We sell battery toys through shops and want an electric walking toy robot: an armoured space fighter with a visor, a shield and blade on its right arm and a claw on its left.
We mould and assemble toys ourselves. We also have a tool room, printing and painting, and suppliers of castings, sheet and wire parts, turned parts, springs, rubber, textiles, motors, electronics and packaging.

1. Volume: 100,000 a year.
2. With its arms hanging it fits a window box 210 mm high, 170 mm wide and 80 mm deep inside. It weighs no more than 300 g with cells.
3. It runs at 3 V on two AA cells (IEC LR6, up to 14.5 by 50.5 mm) and draws no more than 1.3 W while walking.
4. It walks forward on tables and smooth indoor floors, at least 2 m in a minute. Its arms swing, a light blinks behind the visor and it plays sounds. One switch starts and stops it.
5. It doesn't topple on a slope of 6 degrees, whichever way it faces and wherever the arms are set.
6. A child can set each arm at any angle, all the way round, and it stays there. The head turns at least 40 degrees each way.
7. A child will hold the legs while it runs. That must harm neither motor nor drive.
8. Nothing comes off or breaks under 90 N upward on the head, 90 N downward on the tip of blade or claw, a twist of 0.34 N m on the head, or 70 N at an ankle in any direction.
9. It meets EN 71-1 and EN IEC 62115. The cells can be reached only with a tool, and the fastener stays with the toy.
10. It is black with green accents, and the colours must not wear off.

---

**What the brief comes down to**

Two metres a minute is 33 mm/s. The hard loads come from the child, not from walking: 70 N at an ankle is 4.5 N m at a hip 64 mm above it, while the drive needs only a fraction of a newton metre.

**Decisions**

1. **The feet roll and never lift.** A robot that lifts a foot must balance on the other. The boots are centred 27 mm from the middle and are about 21 mm wide inward, so neither sole reaches under the body's centre. It would have to lean at every step. Instead both boots stay down, each with a heel wheel that turns only forward. The legs swing in opposite phase: one boot holds while the other rolls. The price is that it walks only on smooth floors.

2. **One motor and two cranks half a turn apart.** Two motors would need a control to keep the legs opposed. Each crank has 2.8 mm throw and works a lever 20 mm above the hip, so a leg swings asin(2.8/20) = 8 degrees each way. One turn carries the robot 4 × 64 × 0.14 = 36 mm.

3. **The motor stands upright.** The can of a size 130 motor is 25 mm long. Laid across the torso, it and its 9.5 mm shaft would block the leg levers or, higher up, the shoulder levers, which run 11 and 14 mm from the middle. Upright, it is 20 mm wide and fits between them. Its 15 mm flats lie between the gearbox's front and rear walls, and its round sides stand in windows of the side walls. A crown wheel turns the drive through the corner.

4. **100:1 in four stages.** 8:24, 8:28, 8:28 and 11:30 multiply to 100. At 8,000 rpm the crank makes 80 rpm, which gives 48 mm/s. The margin covers ratchet backlash and tired cells. The motor's 0.7 W at that speed is 0.84 mN m. At an assumed half efficiency the crank gets 0.04 N m and the hips together 0.04/2.8 × 20 = 0.29 N m. Over 64 mm that is 4.5 N, or 2.2 N for each leg, far more than rolling needs in a toy that weighs about 2.6 N. Acetal gears run against nylon ones, and the three between motor and crank shaft turn on 2 mm steel shafts.

5. **A clutch for held legs.** A spring holds the output gear on the eight 45-degree ridges of a dog. Lifted, it presses with 10 N at 4.5 mm radius: 0.045 N m, and friction brings that to about 0.06. This lies above the rated 0.04 and below the 0.13 that a stalled motor would give. The motor keeps turning at an estimated 0.55 A.

6. **The leg joint is built for the child.** At dead centre the clutch can't yield, so 70 N at the ankle puts 70 × 64/20 = 224 N on a crank. The crank is therefore a 10 mm eccentric close to its bearing. The 3 mm shaft sees 224 × 1.9 mm over 2.0 mm³ at its flat, about 210 MPa. Sideways, the 5 mm hip shaft sees 70 × 64/12.3 = 365 MPa. A rib in the pelvis, 0.3 mm outside each lever, takes an outward pull.

7. **The boots stay level.** With a stiff ankle, wheels 43.5 mm apart would differ by 6 mm in height at the end of a swing. A link inside each leg, 8 mm behind and 5 mm below hip and ankle, makes a parallelogram. Its rod is hardened so that it springs back when a boot is forced.

8. **Ratchet at the heel, roller at the toe.** The cells put the centre of mass an estimated 3.5 mm behind the ankles, so the heel wheel bears (25.5 + 3.5)/43.5, two thirds of the weight. It gets the tyres and a 24-tooth ratchet with a gravity pawl. One tooth is 1.8 mm of travel, against 18 mm for each half turn.

9. **The cells go upright on the back.** In the boots they would displace the wheels and send wires through hip and ankle. The pack costs stability backward, so the heel's sole reaches 32 mm behind the ankle, 14 mm past the wheel's axle.

10. **Arms swing from the legs and slip by hand.** A fork on each leg lever rocks a shoulder lever by 16 degrees each way. The arm grips that lever through a rubber ring, so it can be set anywhere. A pull of 90 N on the blade's tip acts 37 mm outside the socket. The arm leans on the socket's rim, 18.5 mm below the axis, which leaves 180 N of pull in the hub, or 5 MPa over its 35 mm².

11. **The head is trapped by its neck.** A 15 mm flange lies under a 12.2 mm hole. At the ring's groove the neck has 50 mm², so 90 N gives 1.8 MPa. A lug stops the turn at 45 degrees, before the wires twist far. At 0.34 N m it bears with about 100 N on 5 mm², or 20 MPa.

12. **Green is moulded, not painted.** Cap, button, inserts, stud, trim, blade and claw are separate pieces in green ABS. They are glued in from behind or trapped, except the shield's trim, which is glued on from the front by two pegs.

**Electrics**

Two cells feed a slide switch, then a resettable 0.75 A fuse on the board, then motor and sound chip in parallel. Three plugs of different sizes can't be swapped. The head's four wires run up the neck's axis, where turning moves them least, through a silicone sleeve that grips them.

**Making it at 100,000 a year**

- Shells: ABS, injection moulded in halves with 1.2 mm walls. The screws that close them enter from behind or from the inner side. Only the boots' toes and the slots for the door's tabs need slides.
- Visor: tinted PC, polished mould.
- Gears, levers, links and wheels: acetal or PA6, moulded. Tyres: TPE.
- Shafts and pins: C45 wire, cut and pointed. The crank shaft is headed.
- Contacts: stamped brass, nickel plated. Clutch spring: coiled from spring wire. Sound board: FR4.
- Bought: motor, switch, speaker, LED, cell springs, O-rings, neck sleeve, crimped leads, plugs and sockets, cells, 26 tapping screws, the door's captive screw and its insert.

**Assembly and service**

1. Fill and close the gearbox, then push in hip shaft and link rod.
2. Build each leg with its boot, slide it on and press on the crank. The crank's flange keeps the leg on, so drive and legs can be tested as one unit.
3. Close the head round visor, lamp and speaker.
4. Fit insert, contacts, switch and board to the rear torso. Lay in drive, shoulder levers and head, plug in motor and head, and close the chest.
5. Close the arms round their hubs. Fit cells and door.

The torso's five screws open the chest. Gearbox, limbs and head have their own screws.

**Check against the brief**

The model that follows doesn't yet have the changes to claw, leg levers, hip shaft and boot ears that are asked for below. All hold up its release, because a child could break these pieces.

| Need | Verdict |
|---|---|
| 1 Volume | Moulded, headed and stamped parts suit it. Capacity isn't shown: 53 mouldings a toy are 5.3 million a year, for which cavities and cycle times have to be worked out |
| 2 Box | Met only with the legs side by side: 190 high, about 153 wide, 70 deep. Stopped at full stride, each boot stands 64 × 0.14 = 9 mm off, and the depth of 88 mm misses the 80. The last test before packing must stop with the legs together |
| 2 Mass | Met by estimate: 230 g planned, perhaps 265 g as moulded. To be weighed |
| 3 Cells, power | Cells met: two of 14.5 mm take 29 of the bay's 29.6 mm, and a length of 50.5 leaves 2.4 for the spring. An estimated 0.3 A for the motor is 0.9 W, which leaves 0.4 W for light and sound. Switched across 3 V half the time, the 8 ohm speaker would take 0.56 W, so a resistor must hold it lower. To be tested. Held legs draw more, about 1.65 W for the motor alone |
| 4 Walking | 48 mm/s, 43 if a whole tooth is lost at each step. Slip to be tested. Arms, light, sound and switch provided |
| 5 Slope | About 11 degrees backward, 8 with both arms straight back, by estimate. That is the worst way: the toe rollers stand 29 mm before the centre of mass, and the wheels over 30 mm to either side. To be tested |
| 6 Posing | Range met: arms all round, head 45 degrees. The rings' grip is to be tested |
| 7 Held legs | Clutch at about 0.06 N m. To be tested, also for the motor's heat, as 0.55 A is above its rated 0.45 |
| 8 Head, blade | Low stresses in neck and shoulder, as worked above: 20 MPa at most, where ABS and moist nylon yield at about 40. The blade's eye has only 1.5 mm above the wider wrist boss, and its stress must be worked out before release. To be tested |
| 8 Claw | Missed if one prong takes the whole pull. Its tip is 7 mm beside and 17 mm below its root, and the forearm hangs 8 degrees outward, so the prong next to the leg is bent over 9 mm: 90 N × 9 mm over 13 mm³ is about 62 MPa, more than ABS safely bears. Shared by both prongs it is half. Each prong must become half as wide again, toward the gap between them: 62/1.5² = 28 MPa. To be tested |
| 8 Ankle | Missed with leg levers of acetal, see below. The whole leg is to be tested with the new ones |
| 9 Standards | Tool-only door and captive screw provided. Approval to be tested |
| 10 Colours | Met: coloured through |

The forced leg is the main weak spot. The leg lever's square key carries about 42 MPa in shear, and the cheek beside the crank an estimated 90 MPa in one spot. Both are too much for acetal, which yields at about 65 MPa, or 38 in shear. A sideways push at the sole instead of the ankle raises the hip shaft to 70 × 88/12.3 = 500 MPa, near the yield of drawn wire. The boot's ears may also spread by about 1 mm. Thicker parts would widen the waist and the boots, so the leg levers must instead be moulded in PA6 with 50% glass fibre, which bears about 140 MPa even when moist. It may wear the nylon cranks faster, which is to be tested. Hip shaft and ears stay open too: the shaft must be hardened and tempered like the link's rod, and the rib below each ear thickened lengthwise, which widens nothing. Both are then tested first.

design.py (build123d, millimetres) builds the pieces and their assembly, and ends with product, the parts list, where each made piece names the folder of its shop programs. Its other words: bodies: what moves as one, the first standing still; joins: how the copies of a body hold; joints: a tree, each at 0 in the pose drawn; holds_by: the pair that keeps a setting, or hand, or load; stops: copies that meet at the end of a range; loops: pins that close a linkage; couples: gears, screws, belts and cables; followers: pushed along until they touch; rolls: how it runs on the floor; cables: drawn only; order: each copy with the way it comes from, and how far; show: about six seconds of the product at work; along: threaded on before the wire is fixed; yearly: how many are made in a year; spec: the ratings, loads, sizes and flows of such a product; drives: what moves each axis; tools: tool points with their payload. Part 1 of 3:

FILE: design.py
"""Space Warrior: a battery toy robot that walks on ratchet wheels, swings its arms, blinks and sounds."""
import math
from bisect import bisect
from functools import cache
from itertools import accumulate

from build123d import *


# Shells. The robot faces -y and +x is its own left. FRONT and REAR halves part at y = 0.
FRONT, REAR = -1, 1
INNER, OUTER = -1, 1
LEFT, RIGHT = 1, -1
WALL = 1.2
RIB = 0.95
DRAFT, SKIN_DRAFT, CORE_DRAFT = 0.7, 1.2, 0.6
FAR = 34  # beyond every skin, measured from its parting plane
PLAY = 0.2  # of moulded running fits, on the diameter
GRIP = 0.06  # of press fits, on the diameter
GLUE_GAP = 0.05
LEAD = 0.5  # chamfer of a bore that closes over a shaft

# Tapping screws 2.2, their bosses and wells
SCREW_D, SCREW_HEAD_D, SCREW_HEAD_H, SCREW_POINT = 2.2, 4.2, 1.8, 1.8
SCREW_SHORT, SCREW_BOARD, SCREW_USUAL, SCREW_LONG = 5, 6.5, 9.5, 16
SUNK_HEAD_D, SUNK_HEAD_RIM = 3.8, 0.2  # ISO 7046, M2
PILOT_D, CLEAR_D, BOSS_D = 1.7, 2.4, 4.4
WELL_D, WELL_BOSS_D = 4.8, 6.8
SPIGOT_D, SPIGOT_H, WELL_FLOOR = 3.8, 0.6, 1.8

# Axes
NECK_Z, SHOULDER_Z, CRANK_Z, HIP_Z, KNEE_Z, ANKLE_Z = 153.5, 141, 108, 88, 61, 24
LEG_X = 27
THROW = 2.8
SHOULDER_LEVER = 18
LINK_BACK, LINK_DOWN = 8, 5  # the levelling link's pivots from hip and ankle
NECK_TURN = 45
HIP_SWING = math.degrees(math.asin(THROW / (CRANK_Z - HIP_Z)))
ARM_SWING = math.degrees(math.asin((SHOULDER_Z - HIP_Z) / SHOULDER_LEVER * THROW / (CRANK_Z - HIP_Z))) - HIP_SWING
STRIDE = 4 * (HIP_Z - ANKLE_Z) * math.sin(math.radians(HIP_SWING))  # the way walked in one turn of the crank

# Knees and elbows are rigid, and the backs of all shells continue their fronts
# A form is (axes, rows, start, end). Axes name the way along it, across it and along the mould's pull.
# A row is (along, across from, across to, pull from, pull to, fullness of the section on either side of the parting).
TRUNK = ("zxy", [(72.5, -16.8, 16.8, -15.2, 15, 2.5, 3.6), (84, -17, 17, -17, 15.2, 2.4, 3.6), (92, -17, 17, -19.2, 15.5, 2.4, 3.6),
                 (101, -17.2, 17.2, -20, 15.5, 3, 3.6), (108, -17.8, 17.8, -20.2, 15.7, 3.4, 3.6), (115, -22.5, 22.5, -21.7, 16.5, 2.8, 3.2),
                 (122, -27.3, 27.3, -23.3, 17.5, 2.4, 3), (131, -28.3, 28.3, -24.2, 18, 2.3, 3), (153, -27, 27, -23.3, 18, 2.5, 3)], (9, "dome"), (12, "dome"))
SOCKET = [(13, 7.5), (18, 12.3), (24, 16.2), (31, 18.9)]  # x and radius of the shoulder sockets
SOCKET_X, SHOULDER_GAP = 30, 0.3  # a pulled arm leans on its socket
COLLAR_D, COLLAR_Z = 22, 150.2
# Half outlines (x, z) on the chest and pelvis
BREASTPLATE = [(4.4, 107), (9.4, 113.6), (15.8, 118.6), (21.8, 127.5), (23.3, 136.5), (18.8, 145.6), (11, 148.6)]
BREASTPLATE_CORE = [*BREASTPLATE[:4], (22, 136), (17.8, 144.2), (10.6, 146.6)]  # ends short of the upper bevel
BREASTPLATE_H = 1
BADGE = [(4, 118.6), (5.6, 123.5), (8.3, 128), (8.1, 132.2), (6, 135.6), (2.5, 137.2)]
BREAST_SEAMS = [[(5.4, 134), (16.6, 145.4)], [(3.6, 120.4), (6, 112.4)]]
SEAM_W, SEAM_DEPTH, BADGE_H, BEVEL = 1.1, 0.6, 0.8, 24
INSERT = [(12.7, 129.4), (20, 133.6), (17.9, 139.5), (11.9, 135)]
INSERT_PROUD, FLANGE_W, FLANGE_T, INLAY_Y = 0.8, 1.1, 1.1, -18
VISOR_FLANGE_T, VISOR_BACK = 1.5, -11.1
BUTTON_Z, BUTTON_D, BUTTON_SEAT, BUTTON_TOP = 129.5, 9.8, 22.4, 28
BELT_Z, BELT_X = (100.4, 105.4), 20
CHEVRON = [(0.6, 84.2), (8.5, 92.3), (10.5, 98), (10.5, 104.8)]
BUCKLE = [(1.5, 98), (3.9, 100.4), (4.6, 104.2)]
CHEVRON_H, BUCKLE_H = 1.4, 2.1
ABDOMEN, ABDOMEN_H = [(9.4, 106), (9.4, 113)], 0.45
CODPIECE, CODPIECE_H = [(5.8, 77.6), (9.2, 89.5), (11.4, 98), (11.4, 102)], 0.6
FLANK_RIBS_Z, FLANK_RIB_X = (109, 112, 115), 13
TORSO_SCREWS = [(0, 76.9), (-21.3, 121.5), (21.3, 121.5), (-25.4, 150), (25.4, 150)]

# Back pack with the bay for two AA cells (IEC LR6, 14.5 x 50.5), door and slide switch
PACK_X, PACK_Z, PACK_Y = 16.3, (80.4, 148), 28.6
BAY_X, BAY_Z, BAY_BACK, BAY_FLOOR = 14.8, (91, 145.5), 12.5, 13.7
CELL_D, CELL_L, CELL_NUB_D, CELL_NUB_H = 14.3, 50.3, 5.1, 1.2
CELL_X, CELL_Y = 7.35, BAY_FLOOR + CELL_D / 2
CONTACT_T, CONTACT_W, CONTACT_H, CONTACT_SLOT, CONTACT_LIP_H = 0.4, 12, 13, 1, 8
DIMPLE_D, DIMPLE_H = 2.6, 0.8
CELL_GAP = CONTACT_T + DIMPLE_H  # from the bay's end to the cell's plus pole
SPRING_WIRE, SPRING_R, SPRING_TURNS, SPRING_FREE = 0.55, (3.5, 1.2), 3.5, 5.6  # presses cells of 49.2 to 50.5 with 4 to 7 N
SPRING_FITTED = BAY_Z[1] - BAY_Z[0] - CELL_GAP - CELL_L - CONTACT_T
TAIL_W, TAIL_L, STUB_L, TAIL_HOLE_D, BARB, BARB_Y = 3, 5, 1.3, 1.2, 0.2, 0.5
DOOR_T, DOOR_Z, DOOR_TAB_X, DOOR_TAB_W, DOOR_TAB_T, DOOR_TAB_L = 1.3, 89.8, 13, 2.8, 1.6, 2
# The door's screw is captive: its thread is driven through the door's narrower hole, in which its waist then turns (EN IEC 62115)
DOOR_SCREW, DOOR_SEAT_D, DOOR_SEAT_T, DOOR_HOLE_D = (11.8, 84.8), 6, 2.2, 1.7
CAPTIVE_D, CAPTIVE_PITCH, CAPTIVE_L, CAPTIVE_THREAD_L, CAPTIVE_WAIST_D = 2, 0.4, 8, 3, 1.5
NUT_D, NUT_L, NUT_Y, NUT_BOSS = 3, 4, PACK_Y - CAPTIVE_THREAD_L, 6.2  # brass insert, sunk so that the thread can leave it
SWITCH_AT, SWITCH_Y, SWITCH_HOLES, SWITCH_TRAVEL = (-3.2, 85.7), 22.6, 15, 3  # slide switch of the SS-12F15 pattern
SWITCH_PLATE, SWITCH_BODY, SWITCH_KNOB = (19.4, 5.6, 0.5), (10.4, 5.6, 5), (3, 3, 7)
BOARD_SIZE, BOARD_R, BOARD_T, BOARD_Y, BOARD_Z = (44, 14.4), 1, 1.2, 8.2, 135
BOARD_POST_X, BOARD_PIN_D, BOARD_PILOT = 13.8, 1.8, 5.9
# Keyed plugs of 1.25 pitch (Molex PicoBlade), each of another size: ways, and the socket's middle on the board.
# Those of head and motor stand beside the gearbox, where a finger reaches them
SOCKETS = {"Supply": (3, (6.5, -5.1)), "Motor": (2, (19, -2.8)), "Head": (4, (-19, -2.8))}
PLUG_PITCH, HEADER_END, HEADER_W, HEADER_H, HEADER_WALL, PLUG_GRIP_H = 1.25, 1.5, 3.2, 4.2, 0.45, 1.3
CRADLE_Z = (120.5, 142.5)
SHOULDER_RIB_X = 22.6
HIP_RIB_Z, HIP_RIB_T = 94.6, 1.4
LEVER_ROOM_Z = (95.6, 115)  # the rear half's corners are cored square where the leg levers swing

# Helmet
HELMET = ("zxy", [(153.3, -18.3, 18.3, -19.6, 18.4, 2.3, 2.2), (169.5, -18.7, 18.7, -20, 19, 2.2, 2.2), (188, -18.5, 18.5, -19.8, 18.8, 2.2, 2.2)], (11, "dome"), (15, "dome"))
EAR_Z, EAR = 169, [(15, 7), (19.4, 6.8), (20.1, 6), (20.3, 4.2), (21.1, 3.8), (21.4, 0.8)]
CREST, CREST_H, CREST_END = [(3.4, 179.2), (3.9, 192)], 2, 3
VISOR = [(3.4, 164.6), (4.4, 161.6), (8, 162.4), (10.8, 165.3), (11.8, 171), (10.3, 177), (7, 180.2), (4.2, 180.4), (3.8, 178.6)]
VISOR_FRAME, VISOR_FRAME_H = [(4, 159.2), (9.8, 160.8), (13.2, 164.5), (14.4, 171.5), (12.4, 178.8), (8, 182.4)], 0.8
VISOR_KEEL, VISOR_PROUD = [(3.4, 165.5), (4, 171.5), (3.4, 177.8)], 0.2
CHIN, CHIN_Y = [(8, 154.2), (10, 159.6), (4, 159.4), (3.1, 164.2)], 18.2
CHIN_TAB, CHIN_SLOTS_X = [(3.6, 159), (3, 164.3)], (-4.4, 0, 4.4)
NECK_D, NECK_BORE, NECK_FLANGE_D, NECK_FLANGE_Z = 12, 4, 15, (148.4, 150)
SLEEVE_D, SLEEVE_BORE, SLEEVE_L, SLEEVE_Z, SLEEVE_SQUEEZE = 6, 2, 4, 149.5, 0.25  # grips the wires in the neck
NECK_RING, NECK_RING_Z = (9.5, 1.5), 151.9  # O-ring
NECK_STOP_X, NECK_STOP_Y, NECK_STOP_T = 8, (1.6, 5.3), 2.4  # the faces that the neck's lug meets
HELMET_SCREW, HELMET_PINS, PIN_D = (0, 183.4), [(-15.4, 176), (15.4, 176)], 1.6
SPEAKER_D, SPEAKER_H, SPEAKER_Z, SPEAKER_Y, SOUND_HOLE_D, SOUND_PITCH = 20, 4, 169.3, 12, 1.5, 3.2
LED_Z, LED_Y = 171, -8.5

# Arms, drawn as left arms. The forearms hang from the elbow, tilted outward; their rows run down from it.
PAULDRON = ("xzy", [(29, 122.5, 159.5, -18, 18, 2.1, 2.1), (33, 120.6, 161.3, -19.2, 19.2, 2.1, 2.1), (40, 122, 162.3, -18.8, 18.8, 2.1, 2.1),
                    (47, 128, 160.5, -15.8, 15.8, 2.1, 2.1), (51.5, 135, 157.8, -11.6, 11.6, 2.1, 2.1), (54.5, 141, 153.5, -7, 7, 2.1, 2.1)], None, None)
PAULDRON_SLANT, PAULDRON_RIM_W, PAULDRON_RIM_H = [(35.3, 120.5), (53.4, 155)], 2.6, 0.5
PAULDRON_BAND_X = 33.2
UPPER_ARM = ("zxy", [(119, 47.5, 64.5, -9, 9, 2.4, 2.4), (130, 44.5, 63.2, -9.3, 9.3, 2.4, 2.4), (137, 40, 59.8, -9.5, 9.5, 2.4, 2.4),
                     (142, 39, 54.6, -9, 9, 2.4, 2.4), (147, 39, 46.5, -7.5, 7.5, 2.4, 2.4)], None, None)
ELBOW_RIBS_Z = (129.2, 131.6, 134)
CAP = ("zyx", [(-1, -18.2, 18.2, -8.6, 8.6, 2.6, 2.6), (14.8, -16.2, 16.2, -8.4, 8.4, 2.6, 2.6)], None, (9.5, "dome"))
CAP_TIP_R, CAP_RIM = 6.5, 2.6
CAP_AT, CAP_TILT = (40.3, 0, 150.3), 8
FOREARM_TILT, ELBOW_Z, ELBOW_X = 8, 127.5, {LEFT: 53.4, RIGHT: 55.6}
SHIELD = ("zxy", [(-55, -4.5, 4.5, -11, 5, 2.6, 2.4), (-49.5, -8.3, 8.3, -12.6, 8, 2.6, 2.4), (-46, -12.8, 12.8, -13.4, 10, 2.6, 2.6),
                  (-38, -13.6, 13.6, -14, 11.5, 2.6, 2.6), (-24, -15.6, 15.6, -14, 12.5, 2.6, 2.6), (-14, -15.5, 15.5, -14, 12.5, 2.6, 2.6),
                  (1, -12.4, 12.4, -11.5, 11, 2.6, 2.6)], (2.5, "dome"), (3, "flat"))
SHIELD_PLATE, SHIELD_PLATE_H = [(11, -39.5), (18, -37.5), (18, -8), (10, -2.5)], 0.9
SHIELD_RIBS_Z, SHIELD_RIB_X = (-0.6, -3.2), 5.5
SHIELD_STUD_Z, SHIELD_STUD = -19, [(13, 5.6), (19.2, 5.4), (19.7, 4.8), (20, 0.8)]
TRIM_Z, TRIM_Y, TRIM_T, TRIM_RING_D, TRIM_KNOB_D, TRIM_KNOB_Y = -12.5, 15.2, 1.4, 13.6, 9.4, 22
TRIM = [(2.3, -41.5), (3.9, -38.5), (6.6, -14)]
TRIM_VEE = [(0, -40.6), (2.9, -37), (3.1, -35), (0, -38.6), (-3.1, -35), (-2.9, -37)]
TRIM_RAMP, TRIM_PEGS_Z, PEG_D = [(2.4, -32.5), (4.9, -21.5), (3, -17)], (-23, -36), 2.4
BLADE = [(1.6, -81), (9.1, -72.5), (9.6, -52), (9.6, -47), (5, -44), (5, -34.5)]
BLADE_PANEL = [(1.2, -79.8), (7.3, -72.3), (7.3, -65.5), (3.4, -62.5), (3.4, -56.5)]
BLADE_T, BLADE_PANEL_H = 2.4, 0.6
GAUNTLET = ("zxy", [(-48, -13, 13, -12.5, 12, 2.3, 2.3), (-41, -13.4, 13.4, -13, 12.3, 2.3, 2.3), (-30, -15.2, 15.2, -14.6, 13.4, 2.3, 2.3),
                    (-19, -16.4, 16.4, -15.4, 14, 2.3, 2.3), (-10, -15, 15, -14.6, 13, 2.3, 2.3), (2.5, -12, 12, -12.5, 11.5, 2.3, 2.3)], (2.6, "flat"), (7, "dome"))
CUFFS_Z, CUFF_H = ((-45.6, -43.4), (-42.4, -40.8)), 0.7
GAUNTLET_PLATE, GAUNTLET_PLATE_H = [(3, -27), (7, -22), (7, -6), (4.4, -2)], 1
GAUNTLET_GILLS_Z, GAUNTLET_GILL_X, GAUNTLET_RIBS_Z, GAUNTLET_RIB_X, GAUNTLET_RIB_W = (-19.5, -24.2, -28.9, -33.6), -9, (-0.6, -3.4), 4.2, 1.4
STUD_Z, STUD_D, STUD_SEAT, STUD_TOP, STUD_COLLAR_D, STUD_COLLAR_Y = -11.5, 9.2, 12.2, 20, 12.4, 16.9
CLAW = [(5.9, -32.5), (5.9, -50.5), (12.6, -57), (11.4, -71), (3.6, -78), (1.8, -75.4), (7.3, -69.6), (8.2, -60.5), (3, -56)]
CLAW_T, CLAW_BEVEL, CLAW_POCKET = 6.4, 9, [(2.6, -54.2), (7.8, -57.6), (8.8, -56), (1.5, -50.4), (1.5, -44.6)]
CLAW_RIB_Z = -34  # its tang is as stout as the hand, and bears on the wrist's wall and on this rib
SHOULDER_SCREW, WRIST_SCREW_Z = (42.4, 143.2), -39.5
ARM_PAD_T, ARM_PAD_Z = 2.4, (118, 150.6)  # the wall that the shoulder lever's flange and the socket bear on
ARM_TIES = [[(36.5, 148.6), (42.4, 144.6)], [SHOULDER_SCREW, (49, 145)], [SHOULDER_SCREW, (42, 134)], [(36.5, 133.8), (42.6, 133.8)], [(31, 126), (38, 126)]]  # ribs that carry the upper arm on to the shoulder
ARMPIT_AT, ARMPIT_D = (43.2, 133.8), 4.6  # a post where the ribs and walls meet
ARM_RIB_X, ARM_RIB_T, ARM_RING = 35.3, 2, (8, 1.5)  # seat of the friction O-ring
RING_SQUEEZE, RING_GROOVE_W = 0.25, 2

# Legs and boots, drawn as left ones, from their own parting plane
THIGH = ("zyx", [(62, -14.6, 13.6, -13.4, 12.6, 2.8, 2.7), (70, -14.4, 13.7, -12.8, 12.3, 2.9, 2.7), (76.5, -13.9, 13.7, -9.6, 11.5, 3.2, 2.7),
                 (83, -13.2, 13.7, -9.5, 10.6, 3.5, 2.7), (99.5, -11.8, 12, -9.4, 9.3, 3.5, 2.7)], (1.8, "flat"), (6.5, "flat"))
SHIN = ("zyx", [(20.5, -13.2, 13.8, -14.3, 16.6, 2.6, 2.6), (29, -14.7, 15.4, -14.9, 17.6, 2.6, 2.6), (36, -14, 15.2, -14.5, 17.2, 2.6, 2.6),
                (44, -12.6, 14, -13.7, 15.2, 2.6, 2.6), (52, -11.8, 13, -12.9, 12.8, 2.6, 2.6), (58, -12.2, 12.9, -12.2, 11.8, 2.6, 2.6),
                (66, -12.3, 12.8, -11.5, 11.2, 2.6, 2.6)], None, None)
KNEE_DISC = [(8, 6.8), (14.7, 6.6), (15.4, 5.9), (15.5, 4.4), (14.9, 4), (15.1, 0.8)]
KNEE_LIP, KNEE_LIP_H = [(-18, 55.2), (-4, 56.4), (-4, 59.6), (-18, 58.8)], 1.5
KNEE_BLOCK, KNEE_BLOCK_H, KNEE_BLOCK_X = [(-18, 58), (-4, 58), (-4, 63), (-18, 63)], 2, 5
THIGH_PADS = [([(-6.5, 72), (-4.5, 70), (4.5, 70), (6.5, 72), (5.5, 93), (-5.5, 93)], 1), ([(-4.6, 71.5), (4.6, 71.5), (4.2, 86.5), (-4.2, 86.5)], 2)]
LEG_SCREWS = [(-5, 77), (-4, 41)]
KEY_W, KEY_R, KEY_BOSS_D, KEY_END, KEY_RING_X = 8, 1, 12.6, 32, 3.6  # the leg lever's square, in a boss that both halves hold
LINK_T, LINK_W, LINK_EYE_D, LINK_GUIDES_Z = 3, 3.8, 5.2, (46, 71)
LINK_SLEEVE_D, LINK_MOUTH_D = 4.8, 3.8  # a funnel that stands out of the closed leg and finds the rod
BOOT = ("zyx", [(0.6, -33.6, 18, -20.2, 20.6, 2.5, 2.5), (4.5, -35.4, 18.6, -21.2, 21.5, 2.5, 2.5), (10, -36, 18.6, -21.4, 21.7, 2.5, 2.5),
                (29.6, -35.6, 16.5, -20.8, 21.2, 2.5, 2.5)], None, (15.5, "dome"))
HEEL = ("zyx", [(0.4, -10, 32.4, -19.2, 20.4, 2.4, 2.4), (9, -10, 30, -19.4, 20.8, 2.4, 2.4), (26, -7, 25, -18.1, 20.6, 2.4, 2.4)], None, (3.5, "flat"))  # its sole reaches back past the cell pack
SOLE_Z, SOLE_T, WELT_Z, WELT_H = 1, 1, 4, 0.5
SHIN_OPENING = ("zyx", [(18.4, -16.7, 17.2, -15.5, 18.2, 2.6, 2.6), (40, -16.9, 17.4, -15.6, 18.3, 2.6, 2.6)], None, None)
ANKLE_D, ANKLE_FACE, ANKLE_CAP_D = 16, {INNER: 18.5, OUTER: 21.4}, 9
TOE_BAND, TOE_BAND_H, TOE_BAND_X = [(-40, 9.5), (-22, 9.5), (-22, 22), (-40, 22)], 0.5, 15
TOE_BARS, TOE_BAR_H = [((2.1, 5.3), (12.3, 20.4)), ((8.8, 12.5), (10.7, 19.5))], 1.1
INSTEP, INSTEP_X = [(-22.5, 26.6), (-17.4, 26.6), (-17.4, 34.6), (-20.2, 34.6), (-21.2, 33)], 5.3
TOE_BULGE_AT, TOE_BULGE_D = (-14.5, 10), 12
BOOT_SCREWS = [TOE_BULGE_AT, (4, 8.5)]
EAR_RIB_X, EAR_RIB_Y = 16, -2  # a rib up the boot's wall, which keeps the ear on the ankle pin
ANKLE_STOP = [(-10.8, 18.3), (-12.4, 9.5)]  # a rib on the front screw's boss, which meets the shin's rim when the toe is forced up 10 degrees
WHEEL_D = 14
WHEEL_AT, ROLLER_AT = (18, WHEEL_D / 2), (-25.5, WHEEL_D / 2)  # the ratchet wheel is under the heel, which bears two thirds of the weight
RATCHET_TEETH, RATCHET_D, RATCHET_ROOT_D, RATCHET_W, HUB_D, WHEEL_W, TYRE_W, TYRE_X = 24, 11, 9.6, 3, 8, 18, 5.5, 3
ROLLER_W, TYRE_STRETCH, PAWL_W, PIVOT_D, PAWL_POST_D = 12, 0.5, 3, 2.6, 3.4
PAWL_REACH, PAWL_WAY, PAWL_ANGLE = 11, 70, 115  # pivot and tip as seen from the wheel's axle
PAWL_BACK, PAWL_LIFT, PAWL_STOP_R, PAWL_STOP_D = 224, 14, 5, 2.2  # its back's direction, and the post that keeps it from flipping over

# Drive: 130 motor, crown wheel and three greased spur stages of module 0.5
MODULE, SHIFT, GEAR_PLAY, END_PLAY = 0.5, 0.25, 0.1, 0.1
PINION_FORM, WHEEL_FORM = (1, 0.02, 0.12), (1.05, 0.07, 0.2)  # addendum in modules, thinning for backlash, height of the root's rounding
PINION_TEETH, CROWN_TEETH, WHEEL_TEETH, LAST_PINION_TEETH, OUTPUT_TEETH = 8, 24, 28, 11, 30
RATIO = CROWN_TEETH * WHEEL_TEETH ** 2 * OUTPUT_TEETH / (PINION_TEETH ** 3 * LAST_PINION_TEETH)
SHAFT_D, ROD_D, CRANK_SHAFT_D, HIP_SHAFT_D, ANKLE_PIN_D, LEVER_PEG_D = 2, 2.5, 3, 5, 2.5, 3
GEAR_SHAFT_L, CRANK_SHAFT_L, HIP_SHAFT_L, LINK_ROD_L, AXLE_L, ANKLE_PIN_L = 19.4, 28.4, 46, 54, 27, 39


def step_from(point, distance, angle):
    return point[0] + distance * math.cos(math.radians(angle)), point[1] + distance * math.sin(math.radians(angle))


FIRST_CENTRES = MODULE * (PINION_TEETH + WHEEL_TEETH) / 2
LAST_CENTRES = MODULE * (LAST_PINION_TEETH + OUTPUT_TEETH) / 2
SECOND_WAY, FIRST_WAY, CROWN_WAY = -77, 190, 107  # from each shaft to the next toward the motor
PAWL_AT = step_from(WHEEL_AT, PAWL_REACH, PAWL_WAY)
PAWL_HUB_R = PIVOT_D / 2 + 1.2
PAWL_STOP_AT = step_from(step_from(PAWL_AT, PAWL_STOP_R, PAWL_BACK - PAWL_LIFT), PAWL_HUB_R - 0.3 + PAWL_STOP_D / 2, PAWL_BACK - PAWL_LIFT - 90)
CRANK_AT, HIP_AT, ROD_AT = (0, CRANK_Z), (0, HIP_Z), (LINK_BACK, HIP_Z - LINK_DOWN)
SECOND_AT = step_from(CRANK_AT, LAST_CENTRES, SECOND_WAY)
FIRST_AT = step_from(SECOND_AT, FIRST_CENTRES, FIRST_WAY)
CROWN_AT = step_from(FIRST_AT, FIRST_CENTRES, CROWN_WAY)
MOTOR_D, MOTOR_FLATS, MOTOR_L, MOTOR_NOSE, MOTOR_TAIL, MOTOR_SHAFT_L = 20, 15, 25, (6, 1.6), (10, 2), 9.5  # size 130 with its stock shaft, measured from the can
MOTOR_Y, MOTOR_Z, MOTOR_TABS = CROWN_AT[0], CROWN_AT[1] + 13.8, (5.8, 3.4)
PINION_L, PINION_GAP = 5.3, 5
CROWN_R, CROWN_FACE, CROWN_TOOTH = (5.7, 6.7), (1.7, 2.3, 2.8, 4), ((0.36, 0.69, 0.85), (0.22, 0.96, 1.2))  # tip, waist, root and back; the tooth's widths inside and outside
FIRST_FACE, SECOND_FACE, OUTPUT_FACE, THRUST_GAP = (-1, 1), (-3.3, -1.3), (-7.2, -4.2), 0.3
FIRST_END, GEAR_BEARING_L = SECOND_FACE[0] - THRUST_GAP, 6.2
THRUST_POST_D, SECOND_POST_R, CROWN_POST_R = 2.2, 2.7, 4.2
# Slip clutch: a spring holds the loose output gear on the ridges of a dog. It lets go at 0.06 N m, either way, when the legs are held or forced
DOG_D, DOG_FACE, DOG_RIDGES, RIDGE_R, RIDGE_H, RIDGE_TOP = 11, -5.5, 8, (3.6, 5.4), 0.45, 0.3
CLUTCH_SEAT_D, CLUTCH_COLLAR_D, CLUTCH_COLLAR_T, CLUTCH_HUB_END = 3.4, 4.8, 0.8, -3.6
CLUTCH_WIRE, CLUTCH_COILS, CLUTCH_FREE, CLUTCH_FITTED = 0.55, 3, 6.4, 4.3  # 8 N as fitted, 10 N on the ridges
CLUTCH_TORQUE = 0.06
CASE_IN, CASE_WALL, CASE_BOSS_X, CASE_HUB_X = 7.5, 1.2, 10.6, 5.5
CASE_X, HUB_END = CASE_IN + CASE_WALL, CASE_IN - END_PLAY
CASE_FRONT, CASE_BACK = MOTOR_Y - MOTOR_FLATS / 2 - CASE_WALL, MOTOR_Y + MOTOR_FLATS / 2 + CASE_WALL
CASE_TOP, CASE_BOTTOM = MOTOR_Z + MOTOR_L + 1.6, 80.5
CASE = [(CASE_FRONT, CASE_TOP), (CASE_FRONT, 116), (-17.6, 110), (-17.6, 104), (-15.2, 93), (-10.5, CASE_BOTTOM), (10.9, CASE_BOTTOM), (11.2, 92), (11.2, 102), (8.4, 114), (CASE_BACK, 120.5), (CASE_BACK, CASE_TOP)]
CASE_SCREWS = [(-9.3, 83.2), (1.1, 118.8), (0.8, 142.4)]
# The cranks are eccentrics that run close to the shaft's bearings. Flats set them half a turn apart, and their flanges keep the legs on
CRANK_D, CRANK_X, CRANK_FLANGE_D, CRANK_FLANGE_T, CRANK_FLAT, CRANK_POCKET_D = 10, (10.75, 14.3), 11.4, 0.85, 1, 4
LEVER_X, LEVER_T, LEVER_HUB_D, LEVER_EYE_D, FORK_W, FORK_L = 11, 3, 11, 13.4, 7.2, 3
CHEEK_ROOT, CHEEK_TOP = 4.5, 2.5  # how far the leg lever stands out on either side of its slot
SHOULDER_HUB_D, SHOULDER_BORE, SHOULDER_FLANGE_D, SHOULDER_END, SHOULDER_LEVER_T = 9, 6, 12.6, 38.5, 1.8
SHOULDER_LEVER_X = LEVER_X + LEVER_T + THRUST_GAP
LEG_FACE = 17.3  # where the leg lever's square begins


def point(axes, *values):
    return Vector(*(values[axes.index(a)] for a in "xyz"))


def across(pull):
    """The two axes of an outline that is drawn square to the pull, and the pull."""
    return "xyz".replace(pull, "") + pull


def section(axes, a, b0, b1, c0, c1, n0, n1, slope, tilt, side, base):
    """A superellipse at a, or the half of it on one side. For draft, its flanks lean in from the parting by slope and its plane by tilt."""
    middle, half, edges = (b0 + b1) / 2, (b1 - b0) / 2, []
    for high, power in ((c1 - base, n1), (c0 - base, n0)):
        lean = min(slope * abs(high), 0.6 * half)
        turns = [k * math.pi / 400 for k in range(401)]
        rise = [abs(math.sin(t)) ** (2 / power) if 0 < k < 400 else 0 for k, t in enumerate(turns)]
        fine = [point(axes, a + tilt * abs(high) * r, middle + (half - lean * r) * math.copysign(abs(math.cos(t)) ** (2 / power), math.cos(t)), base + high * r) for t, r in zip(turns, rise)]
        run = [0, *accumulate((q - p).length for p, q in zip(fine, fine[1:]))]
        spots = [(bisect(run, s := run[-1] * k / 12) - 1, s) for k in range(1, 12)]
        points = [fine[0], *(fine[i] + (fine[i + 1] - fine[i]) * ((s - run[i]) / (run[i + 1] - run[i])) for i, s in spots), fine[-1]]
        ways = [point(axes, way * tilt * abs(high), -lean, way * high).normalized() * (run[-1] / 12) for way in (1, -1)]
        edges.append(Edge.make_spline(points, ways, parameters=list(range(13)), scale=False))
    return Wire([edges[side < 0], Edge.make_line(point(axes, a, b0, base), point(axes, a, b1, base))] if side else edges)


def closing(row, depth, how):
    """Rows that close an end over depth, as a dome or flat with an edge of that radius."""
    a, b0, b1, c0, c1, *fullness = row
    middle, rows = (b0 + b1) / 2, []
    for f in (0.14, 0.22, 0.3, 0.4, 0.5, 0.6, 0.7, 0.8, 0.87, 0.93, 0.97, 0.99, 1):
        k, edge = (f, 0) if how == "dome" else (1, abs(depth) * (1 - f))
        rows.append((a + depth * (1 - math.sqrt(1 - f * f)), middle + (b0 - middle) * k + edge, middle + (b1 - middle) * k - edge, c0 * k + edge, c1 * k - edge, *fullness))
    return rows


def evenly(rows):
    """Rows at even steps, on curves that pass through the given ones without overshoot."""
    steps = [math.hypot(q[0] - p[0], max(abs(v - u) for u, v in zip(p[1:5], q[1:5]))) for p, q in zip(rows, rows[1:])]
    rates = [[(v - u) / h for u, v in zip(p, q)] for p, q, h in zip(rows, rows[1:], steps)]
    slopes = [rates[0], *([2 * u * v / (u + v) if u * v > 0 else 0 for u, v in zip(p, q)] for p, q in zip(rates, rates[1:])), rates[-1]]
    out, count = [], min(max(round(sum(steps) / 2.5), 14), 32)
    for i in range(count):
        s, k = i * sum(steps) / (count - 1), 0
        while k < len(steps) - 1 and s > steps[k]:
            s, k = s - steps[k], k + 1
        t, h = s / steps[k], steps[k]
        out.append([(1 + 2 * t) * (1 - t) ** 2 * p + t * (1 - t) ** 2 * h * u + t * t * (3 - 2 * t) * q + t * t * (t - 1) * h * v for p, q, u, v in zip(rows[k], rows[k + 1], slopes[k], slopes[k + 1])])
    return out


LOFTS = {}


def body(form, side, inset=0, past=0):
    """The lofted half of a form on one side of its parting (0: the whole), less inset all round. A room runs past the parting and past open ends."""
    key = (repr(form), side, inset, past)
    if key not in LOFTS:
        axes, rows, start, end = form
        near = lambda rows, k: (rows[max(k - 1, 0)], rows[min(k + 1, len(rows) - 1)])
        slope = lambda pair, i: (pair[1][i] - pair[0][i]) / (pair[1][0] - pair[0][0])
        rows = [(r[0], *(r[i] + inset * math.hypot(1, slope(near(rows, k), i)) * (1 if i % 2 else -1) for i in range(1, 5)), *r[5:]) for k, r in enumerate(rows)]
        for way, how in ((1, start), (-1, end)):
            first, *rest = rows[::way]
            first = (first[0] + way * (inset if how else -past), *first[1:])
            rows = ((closing(first, way * max(how[0] - inset, 1), how[1]) if how else [first]) + rest)[::way]
        rows = evenly(rows)
        steep = [min(math.hypot(1, max(abs(slope(near(rows, k), i)) for i in (1, 2))), 4) for k in range(len(rows))]
        draft = math.tan(math.radians(SKIN_DRAFT)) * abs(side)
        LOFTS[key] = Solid.make_loft([section(axes, *r, draft * steep[k], draft * (1 - 2 * k / (len(rows) - 1)), side, -side * past) for k, r in enumerate(rows)])
    return LOFTS[key]


def room(form, side, inset=WALL):
    return body(form, side, inset, 0.6)


def both_sides(half):
    """A whole outline from the half of it that lies at +x."""
    return [*half, *[(-p[0], *p[1:]) for p in half[::-1]]]


def rect(a0, a1, b0, b1):
    return [(a0, b0), (a1, b0), (a1, b1), (a0, b1)]


def grown(outline, by):
    """An outline whose sides are moved outward."""
    turn = math.copysign(1, sum(p[0] * q[1] - p[1] * q[0] for p, q in zip(outline, outline[1:] + outline[:1])))
    normal = lambda p, q: (turn * (q[1] - p[1]) / math.dist(p, q), turn * (p[0] - q[0]) / math.dist(p, q))
    out = []
    for o, p, q in zip(outline[-1:] + outline[:-1], outline, outline[1:] + outline[:1]):
        m, n = normal(o, p), normal(p, q)
        k = by / (1 + m[0] * n[0] + m[1] * n[1])
        out.append((p[0] + k * (m[0] + n[0]), p[1] + k * (m[1] + n[1])))
    return out


def strip(p, q, width, beyond=0):
    """The outline of a bar from p to q."""
    way = math.degrees(math.atan2(q[1] - p[1], q[0] - p[0]))
    p, q = step_from(p, -beyond, way), step_from(q, beyond, way)
    return [step_from(p, width / 2, way - 90), step_from(q, width / 2, way - 90), step_from(q, width / 2, way + 90), step_from(p, width / 2, way + 90)]


def contour(pull, outline, level, radius):
    spots = [point(across(pull), *p, level) for p in outline]
    if not radius:
        return Wire.make_polygon(spots)
    corners = []
    for o, p, q in zip(spots[-1:] + spots[:-1], spots, spots[1:] + spots[:1]):
        u, v = (o - p).normalized(), (q - p).normalized()
        half = math.radians(u.get_angle(v)) / 2
        leg = min(radius / math.tan(half), 0.45 * (o - p).length, 0.45 * (q - p).length)
        corners.append((p + u * leg, p + (u + v).normalized() * leg * (1 - math.sin(half)) / math.cos(half), p + v * leg))
    return Wire([e for c, d in zip(corners, corners[1:] + corners[:1]) for e in (Edge.make_three_point_arc(*c), Edge.make_line(c[2], d[0]))])


def prism(pull, outline, start, end, draft=DRAFT, radius=0, true_at=None):
    """An extrusion along the pull that narrows from start to end by draft, or widens if this is negative."""
    taper = math.tan(math.radians(draft)) * math.copysign(1, end - start)
    true_at = start if true_at is None else true_at
    return Solid.make_loft([contour(pull, grown(outline, (true_at - level) * taper), level, radius) for level in (start, end)], ruled=True)


def post(pull, at, d, start, end, draft=0):
    """A round post or core pin along the pull, d across at start."""
    base = Plane(point(across(pull), *at, start), x_dir=point(across(pull), 0.6, 0.8, 0), z_dir=point(across(pull), 0, 0, end - start))
    long = abs(end - start)
    return Solid.make_cone(d / 2, d / 2 - long * math.tan(math.radians(draft)), long, base) if draft else Solid.make_cylinder(d / 2, long, base)


def block(x, y, z):
    return Solid.make_box(abs(x[1] - x[0]), abs(y[1] - y[0]), abs(z[1] - z[0]), Plane((min(x), min(y), min(z))))


def turned(axis, at, profile, way=1):
    """A solid of revolution about an axis through at; the profile is (along, radius)."""
    spots = [(profile[0][0], 0)] * bool(profile[0][1]) + list(profile) + [(profile[-1][0], 0)] * bool(profile[-1][1])
    face = Face(Wire.make_polygon([point(across(axis), at[0] + 0.6 * r, at[1] + 0.8 * r, way * a) for a, r in spots]))
    return Solid.revolve(face, 360, Axis(point(across(axis), *at, 0), point(across(axis), 0, 0, 1)))


def bore(pull, at, d, mouth, end, lead=LEAD, draft=0):
    """A hole along the pull with a lead-in at its mouth; it is d across at its end."""
    way = math.copysign(1, end - mouth)
    r = d / 2 + (abs(end - mouth) - lead) * math.tan(math.radians(draft))
    return turned(pull, at, [(mouth - way * 0.1, r + lead + 0.1), (mouth + way * lead, r), (end, d / 2)])


def half_space(pull, side, start=0):
    return prism(pull, rect(-120, 120, -120, 220), side * start, side * 60, 0)


def relief(form, side, height, outline, radius=0, reach=FAR, true_at=None):
    """A panel that stands out from a form's skin."""
    return body(form, side, -height) & prism(form[0][2], outline, 0, side * reach, DRAFT, radius, true_at)


def behind(form, side, height, outline, radius=0, reach=FAR):
    """The room behind a panel, which keeps the wall even."""
    return room(form, side, WALL - height) & prism(form[0][2], grown(outline, -WALL), -side, side * (reach - WALL), DRAFT, radius, 0)


def depth_of(solid, x, z):
    """How far a front skin stands before the parting at x, z."""
    return max(-spot.Y for spot, normal in solid.find_intersection_points(Axis((x, 0, z), (0, -1, 0))))


def armour(form, height, half, radius=0, on=0):
    """A panel with bevelled edges on a front skin, or on another panel of the height on."""
    outline = both_sides(half)
    depths, middle = [depth_of(body(form, FRONT, -on), *p) for p in outline], (min(p[1] for p in half) + max(p[1] for p in half)) / 2
    apex = max(depths) + sum(math.dist(p, (0, middle)) for p in outline) / len(outline) / math.tan(math.radians(BEVEL))
    ring = lambda level: [(x * (apex - level) / (apex - c), middle + (z - middle) * (apex - level) / (apex - c)) for (x, z), c in zip(outline, depths)]
    levels = min(depths) - 1, max(depths) + 0.7 * (apex - max(depths))
    pyramid = Solid.make_loft([contour("y", ring(level), -level, radius * (apex - level) / (apex - levels[0])) for level in levels], ruled=True)
    return body(form, FRONT, -height) & pyramid


def seam(skin, p, q):
    """A V-groove from p to q on a front skin."""
    way, sections = math.degrees(math.atan2(q[1] - p[1], q[0] - p[0])), []
    for k in range(6):
        at = step_from(p, math.dist(p, q) * k / 5, way)
        left, right = step_from(at, SEAM_W, way + 90), step_from(at, SEAM_W, way - 90)
        sections.append(Wire.make_polygon([(x, -depth_of(skin, x, z) - lift, z) for (x, z), lift in ((left, SEAM_DEPTH), (at, -SEAM_DEPTH), (right, SEAM_DEPTH))]))
    return Solid.make_loft(sections)


def pilot_boss(pull, at, side):
    return post(pull, at, BOSS_D, -side, side * FAR, -0.6)


def well_boss(pull, at, side):
    return post(pull, at, WELL_BOSS_D, -side, side * FAR, -0.6)


def pilot_hole(pull, at, side, depth):
    return turned(pull, at, [(-2, PILOT_D / 2 + 0.6), (0.4 - SPIGOT_H, PILOT_D / 2 + 0.03), (depth, PILOT_D / 2 + 0.02 - depth * math.tan(math.radians(CORE_DRAFT)))], side)


def spigot(pull, at, side):
    """The end of a pilot boss, which locates in the other half."""
    return post(pull, at, SPIGOT_D, side * 0.5, -side * SPIGOT_H, 3)


def well(pull, at, side):
    """Spigot seat, clearance hole and the well for a screw's head and driver."""
    rim = WELL_D / 2 + FAR * math.tan(math.radians(0.6))
    return turned(pull, at, [(-1, SPIGOT_D / 2 + 0.15), (SPIGOT_H, SPIGOT_D / 2 + 0.1), (SPIGOT_H, CLEAR_D / 2), (WELL_FLOOR, CLEAR_D / 2), (WELL_FLOOR, WELL_D / 2), (FAR + 2, rim)], side)


def rib(pull, p, q, side, start=-1, thick=RIB):
    """A rib from near the parting to the wall."""
    return prism(pull, strip(p, q, thick), side * start, side * FAR, -0.55)


def leaning(line, side, shift=0):
    """All that lies to the right of a line (x, z), with draft along y: it trims an end face."""
    way = math.degrees(math.atan2(line[1][1] - line[0][1], line[1][0] - line[0][0]))
    p, q = (step_from(v, 20 - shift, way - 90) for v in line)
    return prism("y", strip(p, q, 40, 15), -side * 2, side * FAR, -1, true_at=0)


def moved(place, *shapes):
    return [s.moved(place) for s in shapes]


# Torso
BELT = ("zxy", [(BELT_Z[0], -BELT_X, BELT_X, -20.7, 16.2, 3, 3.4), (BELT_Z[1], -BELT_X + 0.4, BELT_X - 0.4, -20.8, 16.3, 3.1, 3.4)], None, None)
NECK_LUG_R = math.hypot(NECK_STOP_X, NECK_STOP_Y[1])
DOOR_TAB_Y = PACK_Y - DOOR_TAB_T


def socket(side, hand, inset=0):
    """The dome that carries a shoulder."""
    arc = [Vector(hand * x, 0, SHOULDER_Z + r - inset * 1.15) for x, r in SOCKET]
    ends = [Vector(p.X, 0, SHOULDER_Z) for p in (arc[-1], arc[0])]
    face = Face(Wire([Edge.make_spline(arc), *Wire.make_polygon([arc[-1], *ends, arc[0]], close=False).edges()]))
    dome = Solid.revolve(face.rotate(Axis((0, 0, SHOULDER_Z), (1, 0, 0)), 90 * side), 360, Axis((0, 0, SHOULDER_Z), (1, 0, 0)))
    return dome & prism("y", rect(inset - SOCKET_X, SOCKET_X - inset, 100, 180), -side * 0.6 * bool(inset), side * FAR, 1, true_at=0)


def torso_notches(side, grow=0):
    """Half bearings in the parting face: neck, shoulders and hips, and the link rod's slot."""
    notches = [post("z", (0, 0), NECK_D + PLAY + 2 * grow, NECK_FLANGE_Z[0] - 1, NECK_Z + 2)]
    for hand in (LEFT, RIGHT):
        notches += [post("x", (0, SHOULDER_Z), SHOULDER_HUB_D + PLAY + 2 * grow, hand * 17, hand * (SOCKET_X + 2)),
                    post("x", HIP_AT, LEVER_HUB_D + PLAY + 2 * grow, hand * 14, hand * 19)]
        if side == REAR:
            half = (ROD_D + PLAY) / 2 + grow
            notches.append(prism("x", [(-1, ROD_AT[1] - half - 0.2), (ROD_AT[0] + half, ROD_AT[1] - half), (ROD_AT[0] + half, ROD_AT[1] + half), (-1, HIP_Z - 1 + grow)], hand * 12, hand * 19, 0))
    return notches


def torso_hollow(side):
    """The room inside a torso half, with the bosses, ribs and neck collar that both halves have."""
    boss = well_boss if side == REAR else pilot_boss
    inside = [boss("y", at, side) for at in TORSO_SCREWS]
    inside += [rib("y", (hand * (SHOULDER_RIB_X + 0.6), 134), (hand * (SHOULDER_RIB_X + 0.6), 160), side) for hand in (LEFT, RIGHT)]
    inside += [rib("y", (hand * (SHOULDER_RIB_X + 0.6), SHOULDER_Z), (hand * SOCKET_X, SHOULDER_Z), side) for hand in (LEFT, RIGHT)]  # webs that take a pull on the arms
    inside += [rib("y", (hand * SHOULDER_LEVER_X, HIP_RIB_Z), (hand * BELT_X, HIP_RIB_Z), side, thick=HIP_RIB_T) for hand in (LEFT, RIGHT)]  # take a pull on the legs
    inside += [rib("y", (x, z), (math.copysign(SOCKET_X, x), z + 5), side) for x, z in TORSO_SCREWS[1:3]]  # stay the sockets' lower lips
    inside += [rib("y", (x, z), (1.3 * x, z), side, thick=2.4) for x, z in TORSO_SCREWS[3:]]
    inside += [rib("y", TORSO_SCREWS[0], (0, 70), side, thick=2), prism("y", rect(-COLLAR_D / 2 + 0.4, COLLAR_D / 2 - 0.4, COLLAR_Z + 0.1, 158), -side, side * FAR, -0.55)]
    flange_room = post("z", (0, 0), 2 * NECK_LUG_R + 0.6, 144, COLLAR_Z + 0.5)
    belt_room = room((BELT[0], [(row[0] + way * (WALL + 0.6), *row[1:]) for row, way in zip(BELT[1], (1, -1))], None, None), side)
    return room(TRUNK, side).fuse(socket(side, LEFT, WALL), socket(side, RIGHT, WALL), flange_room, belt_room).cut(*inside)


def torso_skin(side):
    collar = turned("z", (0, 0), [(146, COLLAR_D / 2 + 1.6), (NECK_Z - 1.6, COLLAR_D / 2 + 0.2), (NECK_Z - 0.6, COLLAR_D / 2 - 1), (NECK_Z, NECK_D / 2 - 1)]) & half_space("y", side)
    ribs = [relief(TRUNK, side, 0.5, rect(hand * FLANK_RIB_X, hand * 30, z - 0.8, z + 0.8), reach=15) for z in FLANK_RIBS_Z for hand in (LEFT, RIGHT)]
    return [body(TRUNK, side), socket(side, LEFT), socket(side, RIGHT), body(BELT, side), collar, *ribs]


def insert_window(hand, grow=0):
    return prism("y", grown([(hand * x, z) for x, z in INSERT], 0.1 + grow), -12, -FAR, DRAFT, 0.9, INLAY_Y)


def make_torso_front():
    with BuildPart() as shell:
        add(torso_skin(FRONT))
        add(armour(TRUNK, BREASTPLATE_H, BREASTPLATE, 2.5))
        add([seam(body(TRUNK, FRONT, -BREASTPLATE_H), *[(hand * x, z) for x, z in line]) for line in BREAST_SEAMS for hand in (LEFT, RIGHT)], mode=Mode.SUBTRACT)
        add(armour(TRUNK, BREASTPLATE_H + BADGE_H, BADGE, 2, BREASTPLATE_H))
        for outline, height, on in ((ABDOMEN, ABDOMEN_H, 0), (CODPIECE, CODPIECE_H, 0), (CHEVRON, CHEVRON_H, CODPIECE_H), (BUCKLE, BUCKLE_H, CHEVRON_H)):
            add(armour(TRUNK, height, outline, 0.8, on))
        with BuildPart(mode=Mode.SUBTRACT):
            add(torso_hollow(FRONT))
            add(behind(TRUNK, FRONT, BREASTPLATE_H - SEAM_DEPTH / 2, both_sides(BREASTPLATE_CORE), 1))
            for hand in (LEFT, RIGHT):  # seats of the inserts' flanges
                add(body(TRUNK, FRONT, WALL - BREASTPLATE_H) & prism("y", grown([(hand * x, z) for x, z in INSERT], FLANGE_W + 0.2), -8, -FAR, DRAFT, 1.5, INLAY_Y))
            add(post("y", (0, BUTTON_Z), BUTTON_D + 3.4, -BUTTON_SEAT + 0.8, -FAR), mode=Mode.SUBTRACT)
            add(post("y", (0, BUTTON_Z), BUTTON_D + 2 * FLANGE_W + 0.2, -20, -BUTTON_SEAT))
            for z in CRADLE_Z:  # cradles of the gearbox
                cradle = rib("y", (-10.6, z), (10.6, z), FRONT, -CASE_FRONT - 1.6)
                add(cradle - block((-CASE_X - 0.1, CASE_X + 0.1), (CASE_FRONT - 0.1, 0), (z - 2, z + 2)), mode=Mode.SUBTRACT)
        add([spigot("y", at, FRONT) for at in TORSO_SCREWS])
        add([pilot_hole("y", at, FRONT, depth) for at, depth in zip(TORSO_SCREWS, (9, 12, 12, 10, 10))], mode=Mode.SUBTRACT)
        add([*torso_notches(FRONT), insert_window(LEFT), insert_window(RIGHT), post("y", (0, BUTTON_Z), BUTTON_D + 0.1, -19, -FAR)], mode=Mode.SUBTRACT)
    return shell.part


def door_tab_slots():
    return [block((hand * DOOR_TAB_X - DOOR_TAB_W / 2 - PLAY, hand * DOOR_TAB_X + DOOR_TAB_W / 2 + PLAY), (DOOR_TAB_Y - PLAY, PACK_Y), (BAY_Z[1] - 0.5, 175)) for hand in (LEFT, RIGHT)]


def floor_slots(grow=0, y=(BAY_BACK - 1, BAY_FLOOR + 1)):
    """The contacts' tails are pressed through these."""
    half = (TAIL_W - GRIP) / 2 + grow
    return [block((hand * CELL_X - half, hand * CELL_X + half), y, (z - way * grow, z + way * (CONTACT_SLOT + grow))) for hand in (LEFT, RIGHT) for z, way in zip(BAY_Z, (1, -1))]


def switch_rect(long, high):
    return rect(SWITCH_AT[0] - long / 2, SWITCH_AT[0] + long / 2, SWITCH_AT[1] - high / 2, SWITCH_AT[1] + high / 2)


SWITCH_SCREWS = [(SWITCH_AT[0] + way * SWITCH_HOLES / 2, SWITCH_AT[1]) for way in (-1, 1)]

def make_torso_rear():
    with BuildPart() as shell:
        add(torso_skin(REAR))
        add(prism("y", rect(-PACK_X, PACK_X, *PACK_Z), 5, PACK_Y, 0.55, 2, BAY_BACK))
        add(prism("y", both_sides([(PACK_X - 0.4, BAY_Z[1] + 0.3), (PACK_X - 0.7, PACK_Z[1] - 1.1), (PACK_X - 1.5, PACK_Z[1] - 0.4)]), PACK_Y - 1, PACK_Y + DOOR_T, 1))
        with BuildPart(mode=Mode.SUBTRACT):
            add(torso_hollow(REAR))
            add(prism("y", rect(-BAY_X, BAY_X, *LEVER_ROOM_Z), -1, BAY_BACK, DRAFT, 0.8, BAY_BACK))
            add(prism("y", rect(-PACK_X + 0.25, PACK_X - 0.25, BAY_Z[0] - 1.3, BAY_Z[1] + 1.5), BAY_BACK, FAR, -0.55), mode=Mode.SUBTRACT)
            add(prism("y", rect(-BAY_X, BAY_X, PACK_Z[0] + 1.4, BAY_Z[0] - 1.35), -1, PACK_Y - WALL, 0.55, 0.8, BAY_BACK))
            add(prism("y", switch_rect(*SWITCH_PLATE[:2]), SWITCH_Y, FAR, -0.55, 1), mode=Mode.SUBTRACT)
            add(prism("y", rect(DOOR_SCREW[0] - NUT_BOSS / 2, PACK_X, PACK_Z[0], DOOR_SCREW[1] + NUT_BOSS / 2), NUT_Y - NUT_L - 0.8 - WALL, FAR, -0.55, 1), mode=Mode.SUBTRACT)
            add([post("y", (x, BOARD_Z), size, BOARD_Y, BAY_FLOOR, -0.6) for x, size in ((-BOARD_POST_X, 2.8), (0, BOSS_D), (BOARD_POST_X, 2.8))], mode=Mode.SUBTRACT)
            y, z = CASE_SCREWS[1]
            add(rib("y", (0, z - 1.4), (0, z + 2.6), REAR, y + BOSS_D / 2 + 0.35), mode=Mode.SUBTRACT)  # holds the gearbox in its cradles
            for hand in (LEFT, RIGHT):  # stops of the neck
                add(prism("y", rect(hand * NECK_STOP_X, hand * (NECK_STOP_X + NECK_STOP_T), NECK_FLANGE_Z[0], 156), NECK_STOP_Y[0], FAR, -0.55, true_at=NECK_STOP_Y[1]), mode=Mode.SUBTRACT)
        add(turned("y", (BOARD_POST_X, BOARD_Z), [(BOARD_Y - BOARD_T - 0.4, BOARD_PIN_D / 2 - 0.3), (BOARD_Y - BOARD_T, BOARD_PIN_D / 2), (BOARD_Y + 1, BOARD_PIN_D / 2)]))
        with BuildPart(mode=Mode.SUBTRACT):
            add(prism("y", rect(-BAY_X, BAY_X, *BAY_Z), BAY_FLOOR, FAR, -0.55))
            add(post("y", (0, BOARD_Z), 4, BAY_FLOOR - 0.5, BOARD_Y + BOARD_PILOT + WALL, 10), mode=Mode.SUBTRACT)  # the end of the board's boss, between the cells
            for z, way in zip(BAY_Z, (1, -1)):  # lips that guide the contacts
                lips = [rect(x0, x1, z + way * CONTACT_SLOT, z + way * (CONTACT_SLOT + RIB)) for x0, x1 in ((-16, -11.5), (-3.2, 3.2), (11.5, 16))]
                add([prism("y", lip, BAY_FLOOR + CONTACT_LIP_H, BAY_BACK, -0.55) for lip in lips], mode=Mode.SUBTRACT)
        add(prism("y", switch_rect(SWITCH_KNOB[0] + SWITCH_TRAVEL + 0.6, SWITCH_KNOB[1] + 0.5), SWITCH_Y - 1, FAR, -0.6, true_at=SWITCH_Y), mode=Mode.SUBTRACT)
        add([post("y", at, PILOT_D + 0.05, SWITCH_Y - 1, SWITCH_Y + SCREW_SHORT, CORE_DRAFT) for at in SWITCH_SCREWS], mode=Mode.SUBTRACT)
        add(turned("y", DOOR_SCREW, [(NUT_Y - NUT_L - 0.8, NUT_D / 2), (NUT_Y, NUT_D / 2), (NUT_Y + 0.3, NUT_D / 2 + 0.3), (PACK_Y + 1, NUT_D / 2 + 0.35)]), mode=Mode.SUBTRACT)
        add(bore("y", (0, BOARD_Z), PILOT_D - 0.06, BOARD_Y, BOARD_Y + BOARD_PILOT, 0.3, CORE_DRAFT), mode=Mode.SUBTRACT)
        add([*torso_notches(REAR), *floor_slots(), *door_tab_slots(), *[well("y", at, REAR) for at in TORSO_SCREWS]], mode=Mode.SUBTRACT)
        for z, way in zip(BAY_Z, (1, -1)):  # crush ribs that grip the tails
            add([post("y", (hand * CELL_X, z + way * (CONTACT_T - 0.02 + 0.8)), 1.6, BAY_BACK + 0.1, BAY_FLOOR - 0.1) for hand in (LEFT, RIGHT)])
    return shell.part


def make_battery_door():
    x, top, lug = PACK_X - 0.3, BAY_Z[1] + 0.1, DOOR_SCREW[1] - 3.6
    with BuildPart() as door:
        add(prism("y", [(-x, DOOR_Z), (DOOR_SCREW[0] - 4.2, DOOR_Z), (DOOR_SCREW[0] - 3.6, lug), (x - 0.6, lug), (x, DOOR_Z), (x, top), (-x, top)], PACK_Y, PACK_Y + DOOR_T, 5, 1.2))
        for hand in (LEFT, RIGHT):
            add(block((hand * DOOR_TAB_X - DOOR_TAB_W / 2, hand * DOOR_TAB_X + DOOR_TAB_W / 2), (DOOR_TAB_Y, PACK_Y), (top - 4, top + DOOR_TAB_L)))
            add(block((hand * DOOR_TAB_X - DOOR_TAB_W / 2, hand * DOOR_TAB_X + DOOR_TAB_W / 2), (DOOR_TAB_Y, PACK_Y), (BAY_Z[0] + 2.6, BAY_Z[0] + 7)))
        add([prism("y", rect(-6, 6, z, z + 1.2), PACK_Y + 1, PACK_Y + DOOR_T + 0.5, 10) for z in (96, 99, 102)])  # thumb grip
        add(post("y", DOOR_SCREW, DOOR_SEAT_D, PACK_Y + 1, PACK_Y + DOOR_SEAT_T, 15))
        seat = PACK_Y + DOOR_SEAT_T - SUNK_HEAD_RIM - (SUNK_HEAD_D - DOOR_HOLE_D) / 2
        add(turned("y", DOOR_SCREW, [(PACK_Y - 1, DOOR_HOLE_D / 2), (seat, DOOR_HOLE_D / 2), (seat + 2, DOOR_HOLE_D / 2 + 2)]), mode=Mode.SUBTRACT)
    return door.part


def inlay(form, outline, top, seat, radius, flange=FLANGE_T):
    """A piece that fills a window from behind: it stands out by top, and its flange lies under a wall at the depth seat."""
    with BuildPart() as piece:
        add(body(form, FRONT, -top) & prism("y", outline, -3, -FAR, DRAFT, radius, INLAY_Y))
        add(body(form, FRONT, seat + GLUE_GAP) & prism("y", grown(outline, FLANGE_W), -2, -FAR, DRAFT, radius + 0.5, INLAY_Y))
        add(room(form, FRONT, seat + flange), mode=Mode.SUBTRACT)
    return piece.part


@cache
def make_chest_insert_left():
    return inlay(TRUNK, INSERT, BREASTPLATE_H + INSERT_PROUD, WALL - BREASTPLATE_H, 0.8)


def mirrored(piece):
    with BuildPart() as other:
        add(piece)
        mirror(about=Plane.YZ, mode=Mode.REPLACE)
    return other.part


def make_chest_insert_right():
    return mirrored(make_chest_insert_left())


def flanged_knob(d, high, crown):
    """A hollow knob that stands on a flange at z = 0."""
    with BuildPart() as knob:
        with BuildSketch(Plane.XZ):
            with BuildLine():
                r, hollow = d / 2, d / 2 - 1.3
                Polyline((r - 0.1, high - crown), (r, 0), (r + FLANGE_W, 0), (r + FLANGE_W, -FLANGE_T), (hollow, -FLANGE_T), (hollow - 0.15, high - crown - 0.8), (0, high - 1.6), (0, high))
                Spline((0, high), (r * 0.7, high - crown * 0.36), (r - 0.1, high - crown), tangents=((1, 0), (0.35, -1)))
            make_face()
        revolve()
    return knob.part


def make_chest_button():
    return flanged_knob(BUTTON_D, BUTTON_TOP - BUTTON_SEAT, 2.8)


# Helmet
def visor_window(grow=0):
    return prism("y", grown(both_sides(VISOR), 0.1 + grow), -4, -FAR, DRAFT, 1, INLAY_Y)


def neck_bore(grow=0):
    """The wires' way, with a pocket that squeezes their sleeve."""
    way, pocket, top = NECK_BORE / 2 + grow, SLEEVE_D / 2 - SLEEVE_SQUEEZE + grow, SLEEVE_Z + SLEEVE_L + grow
    return turned("z", (0, 0), [(NECK_FLANGE_Z[0] - 1, way), (SLEEVE_Z - grow - 0.1, way), (SLEEVE_Z - grow, pocket), (top, pocket), (top + 0.1, way), (158, way)])
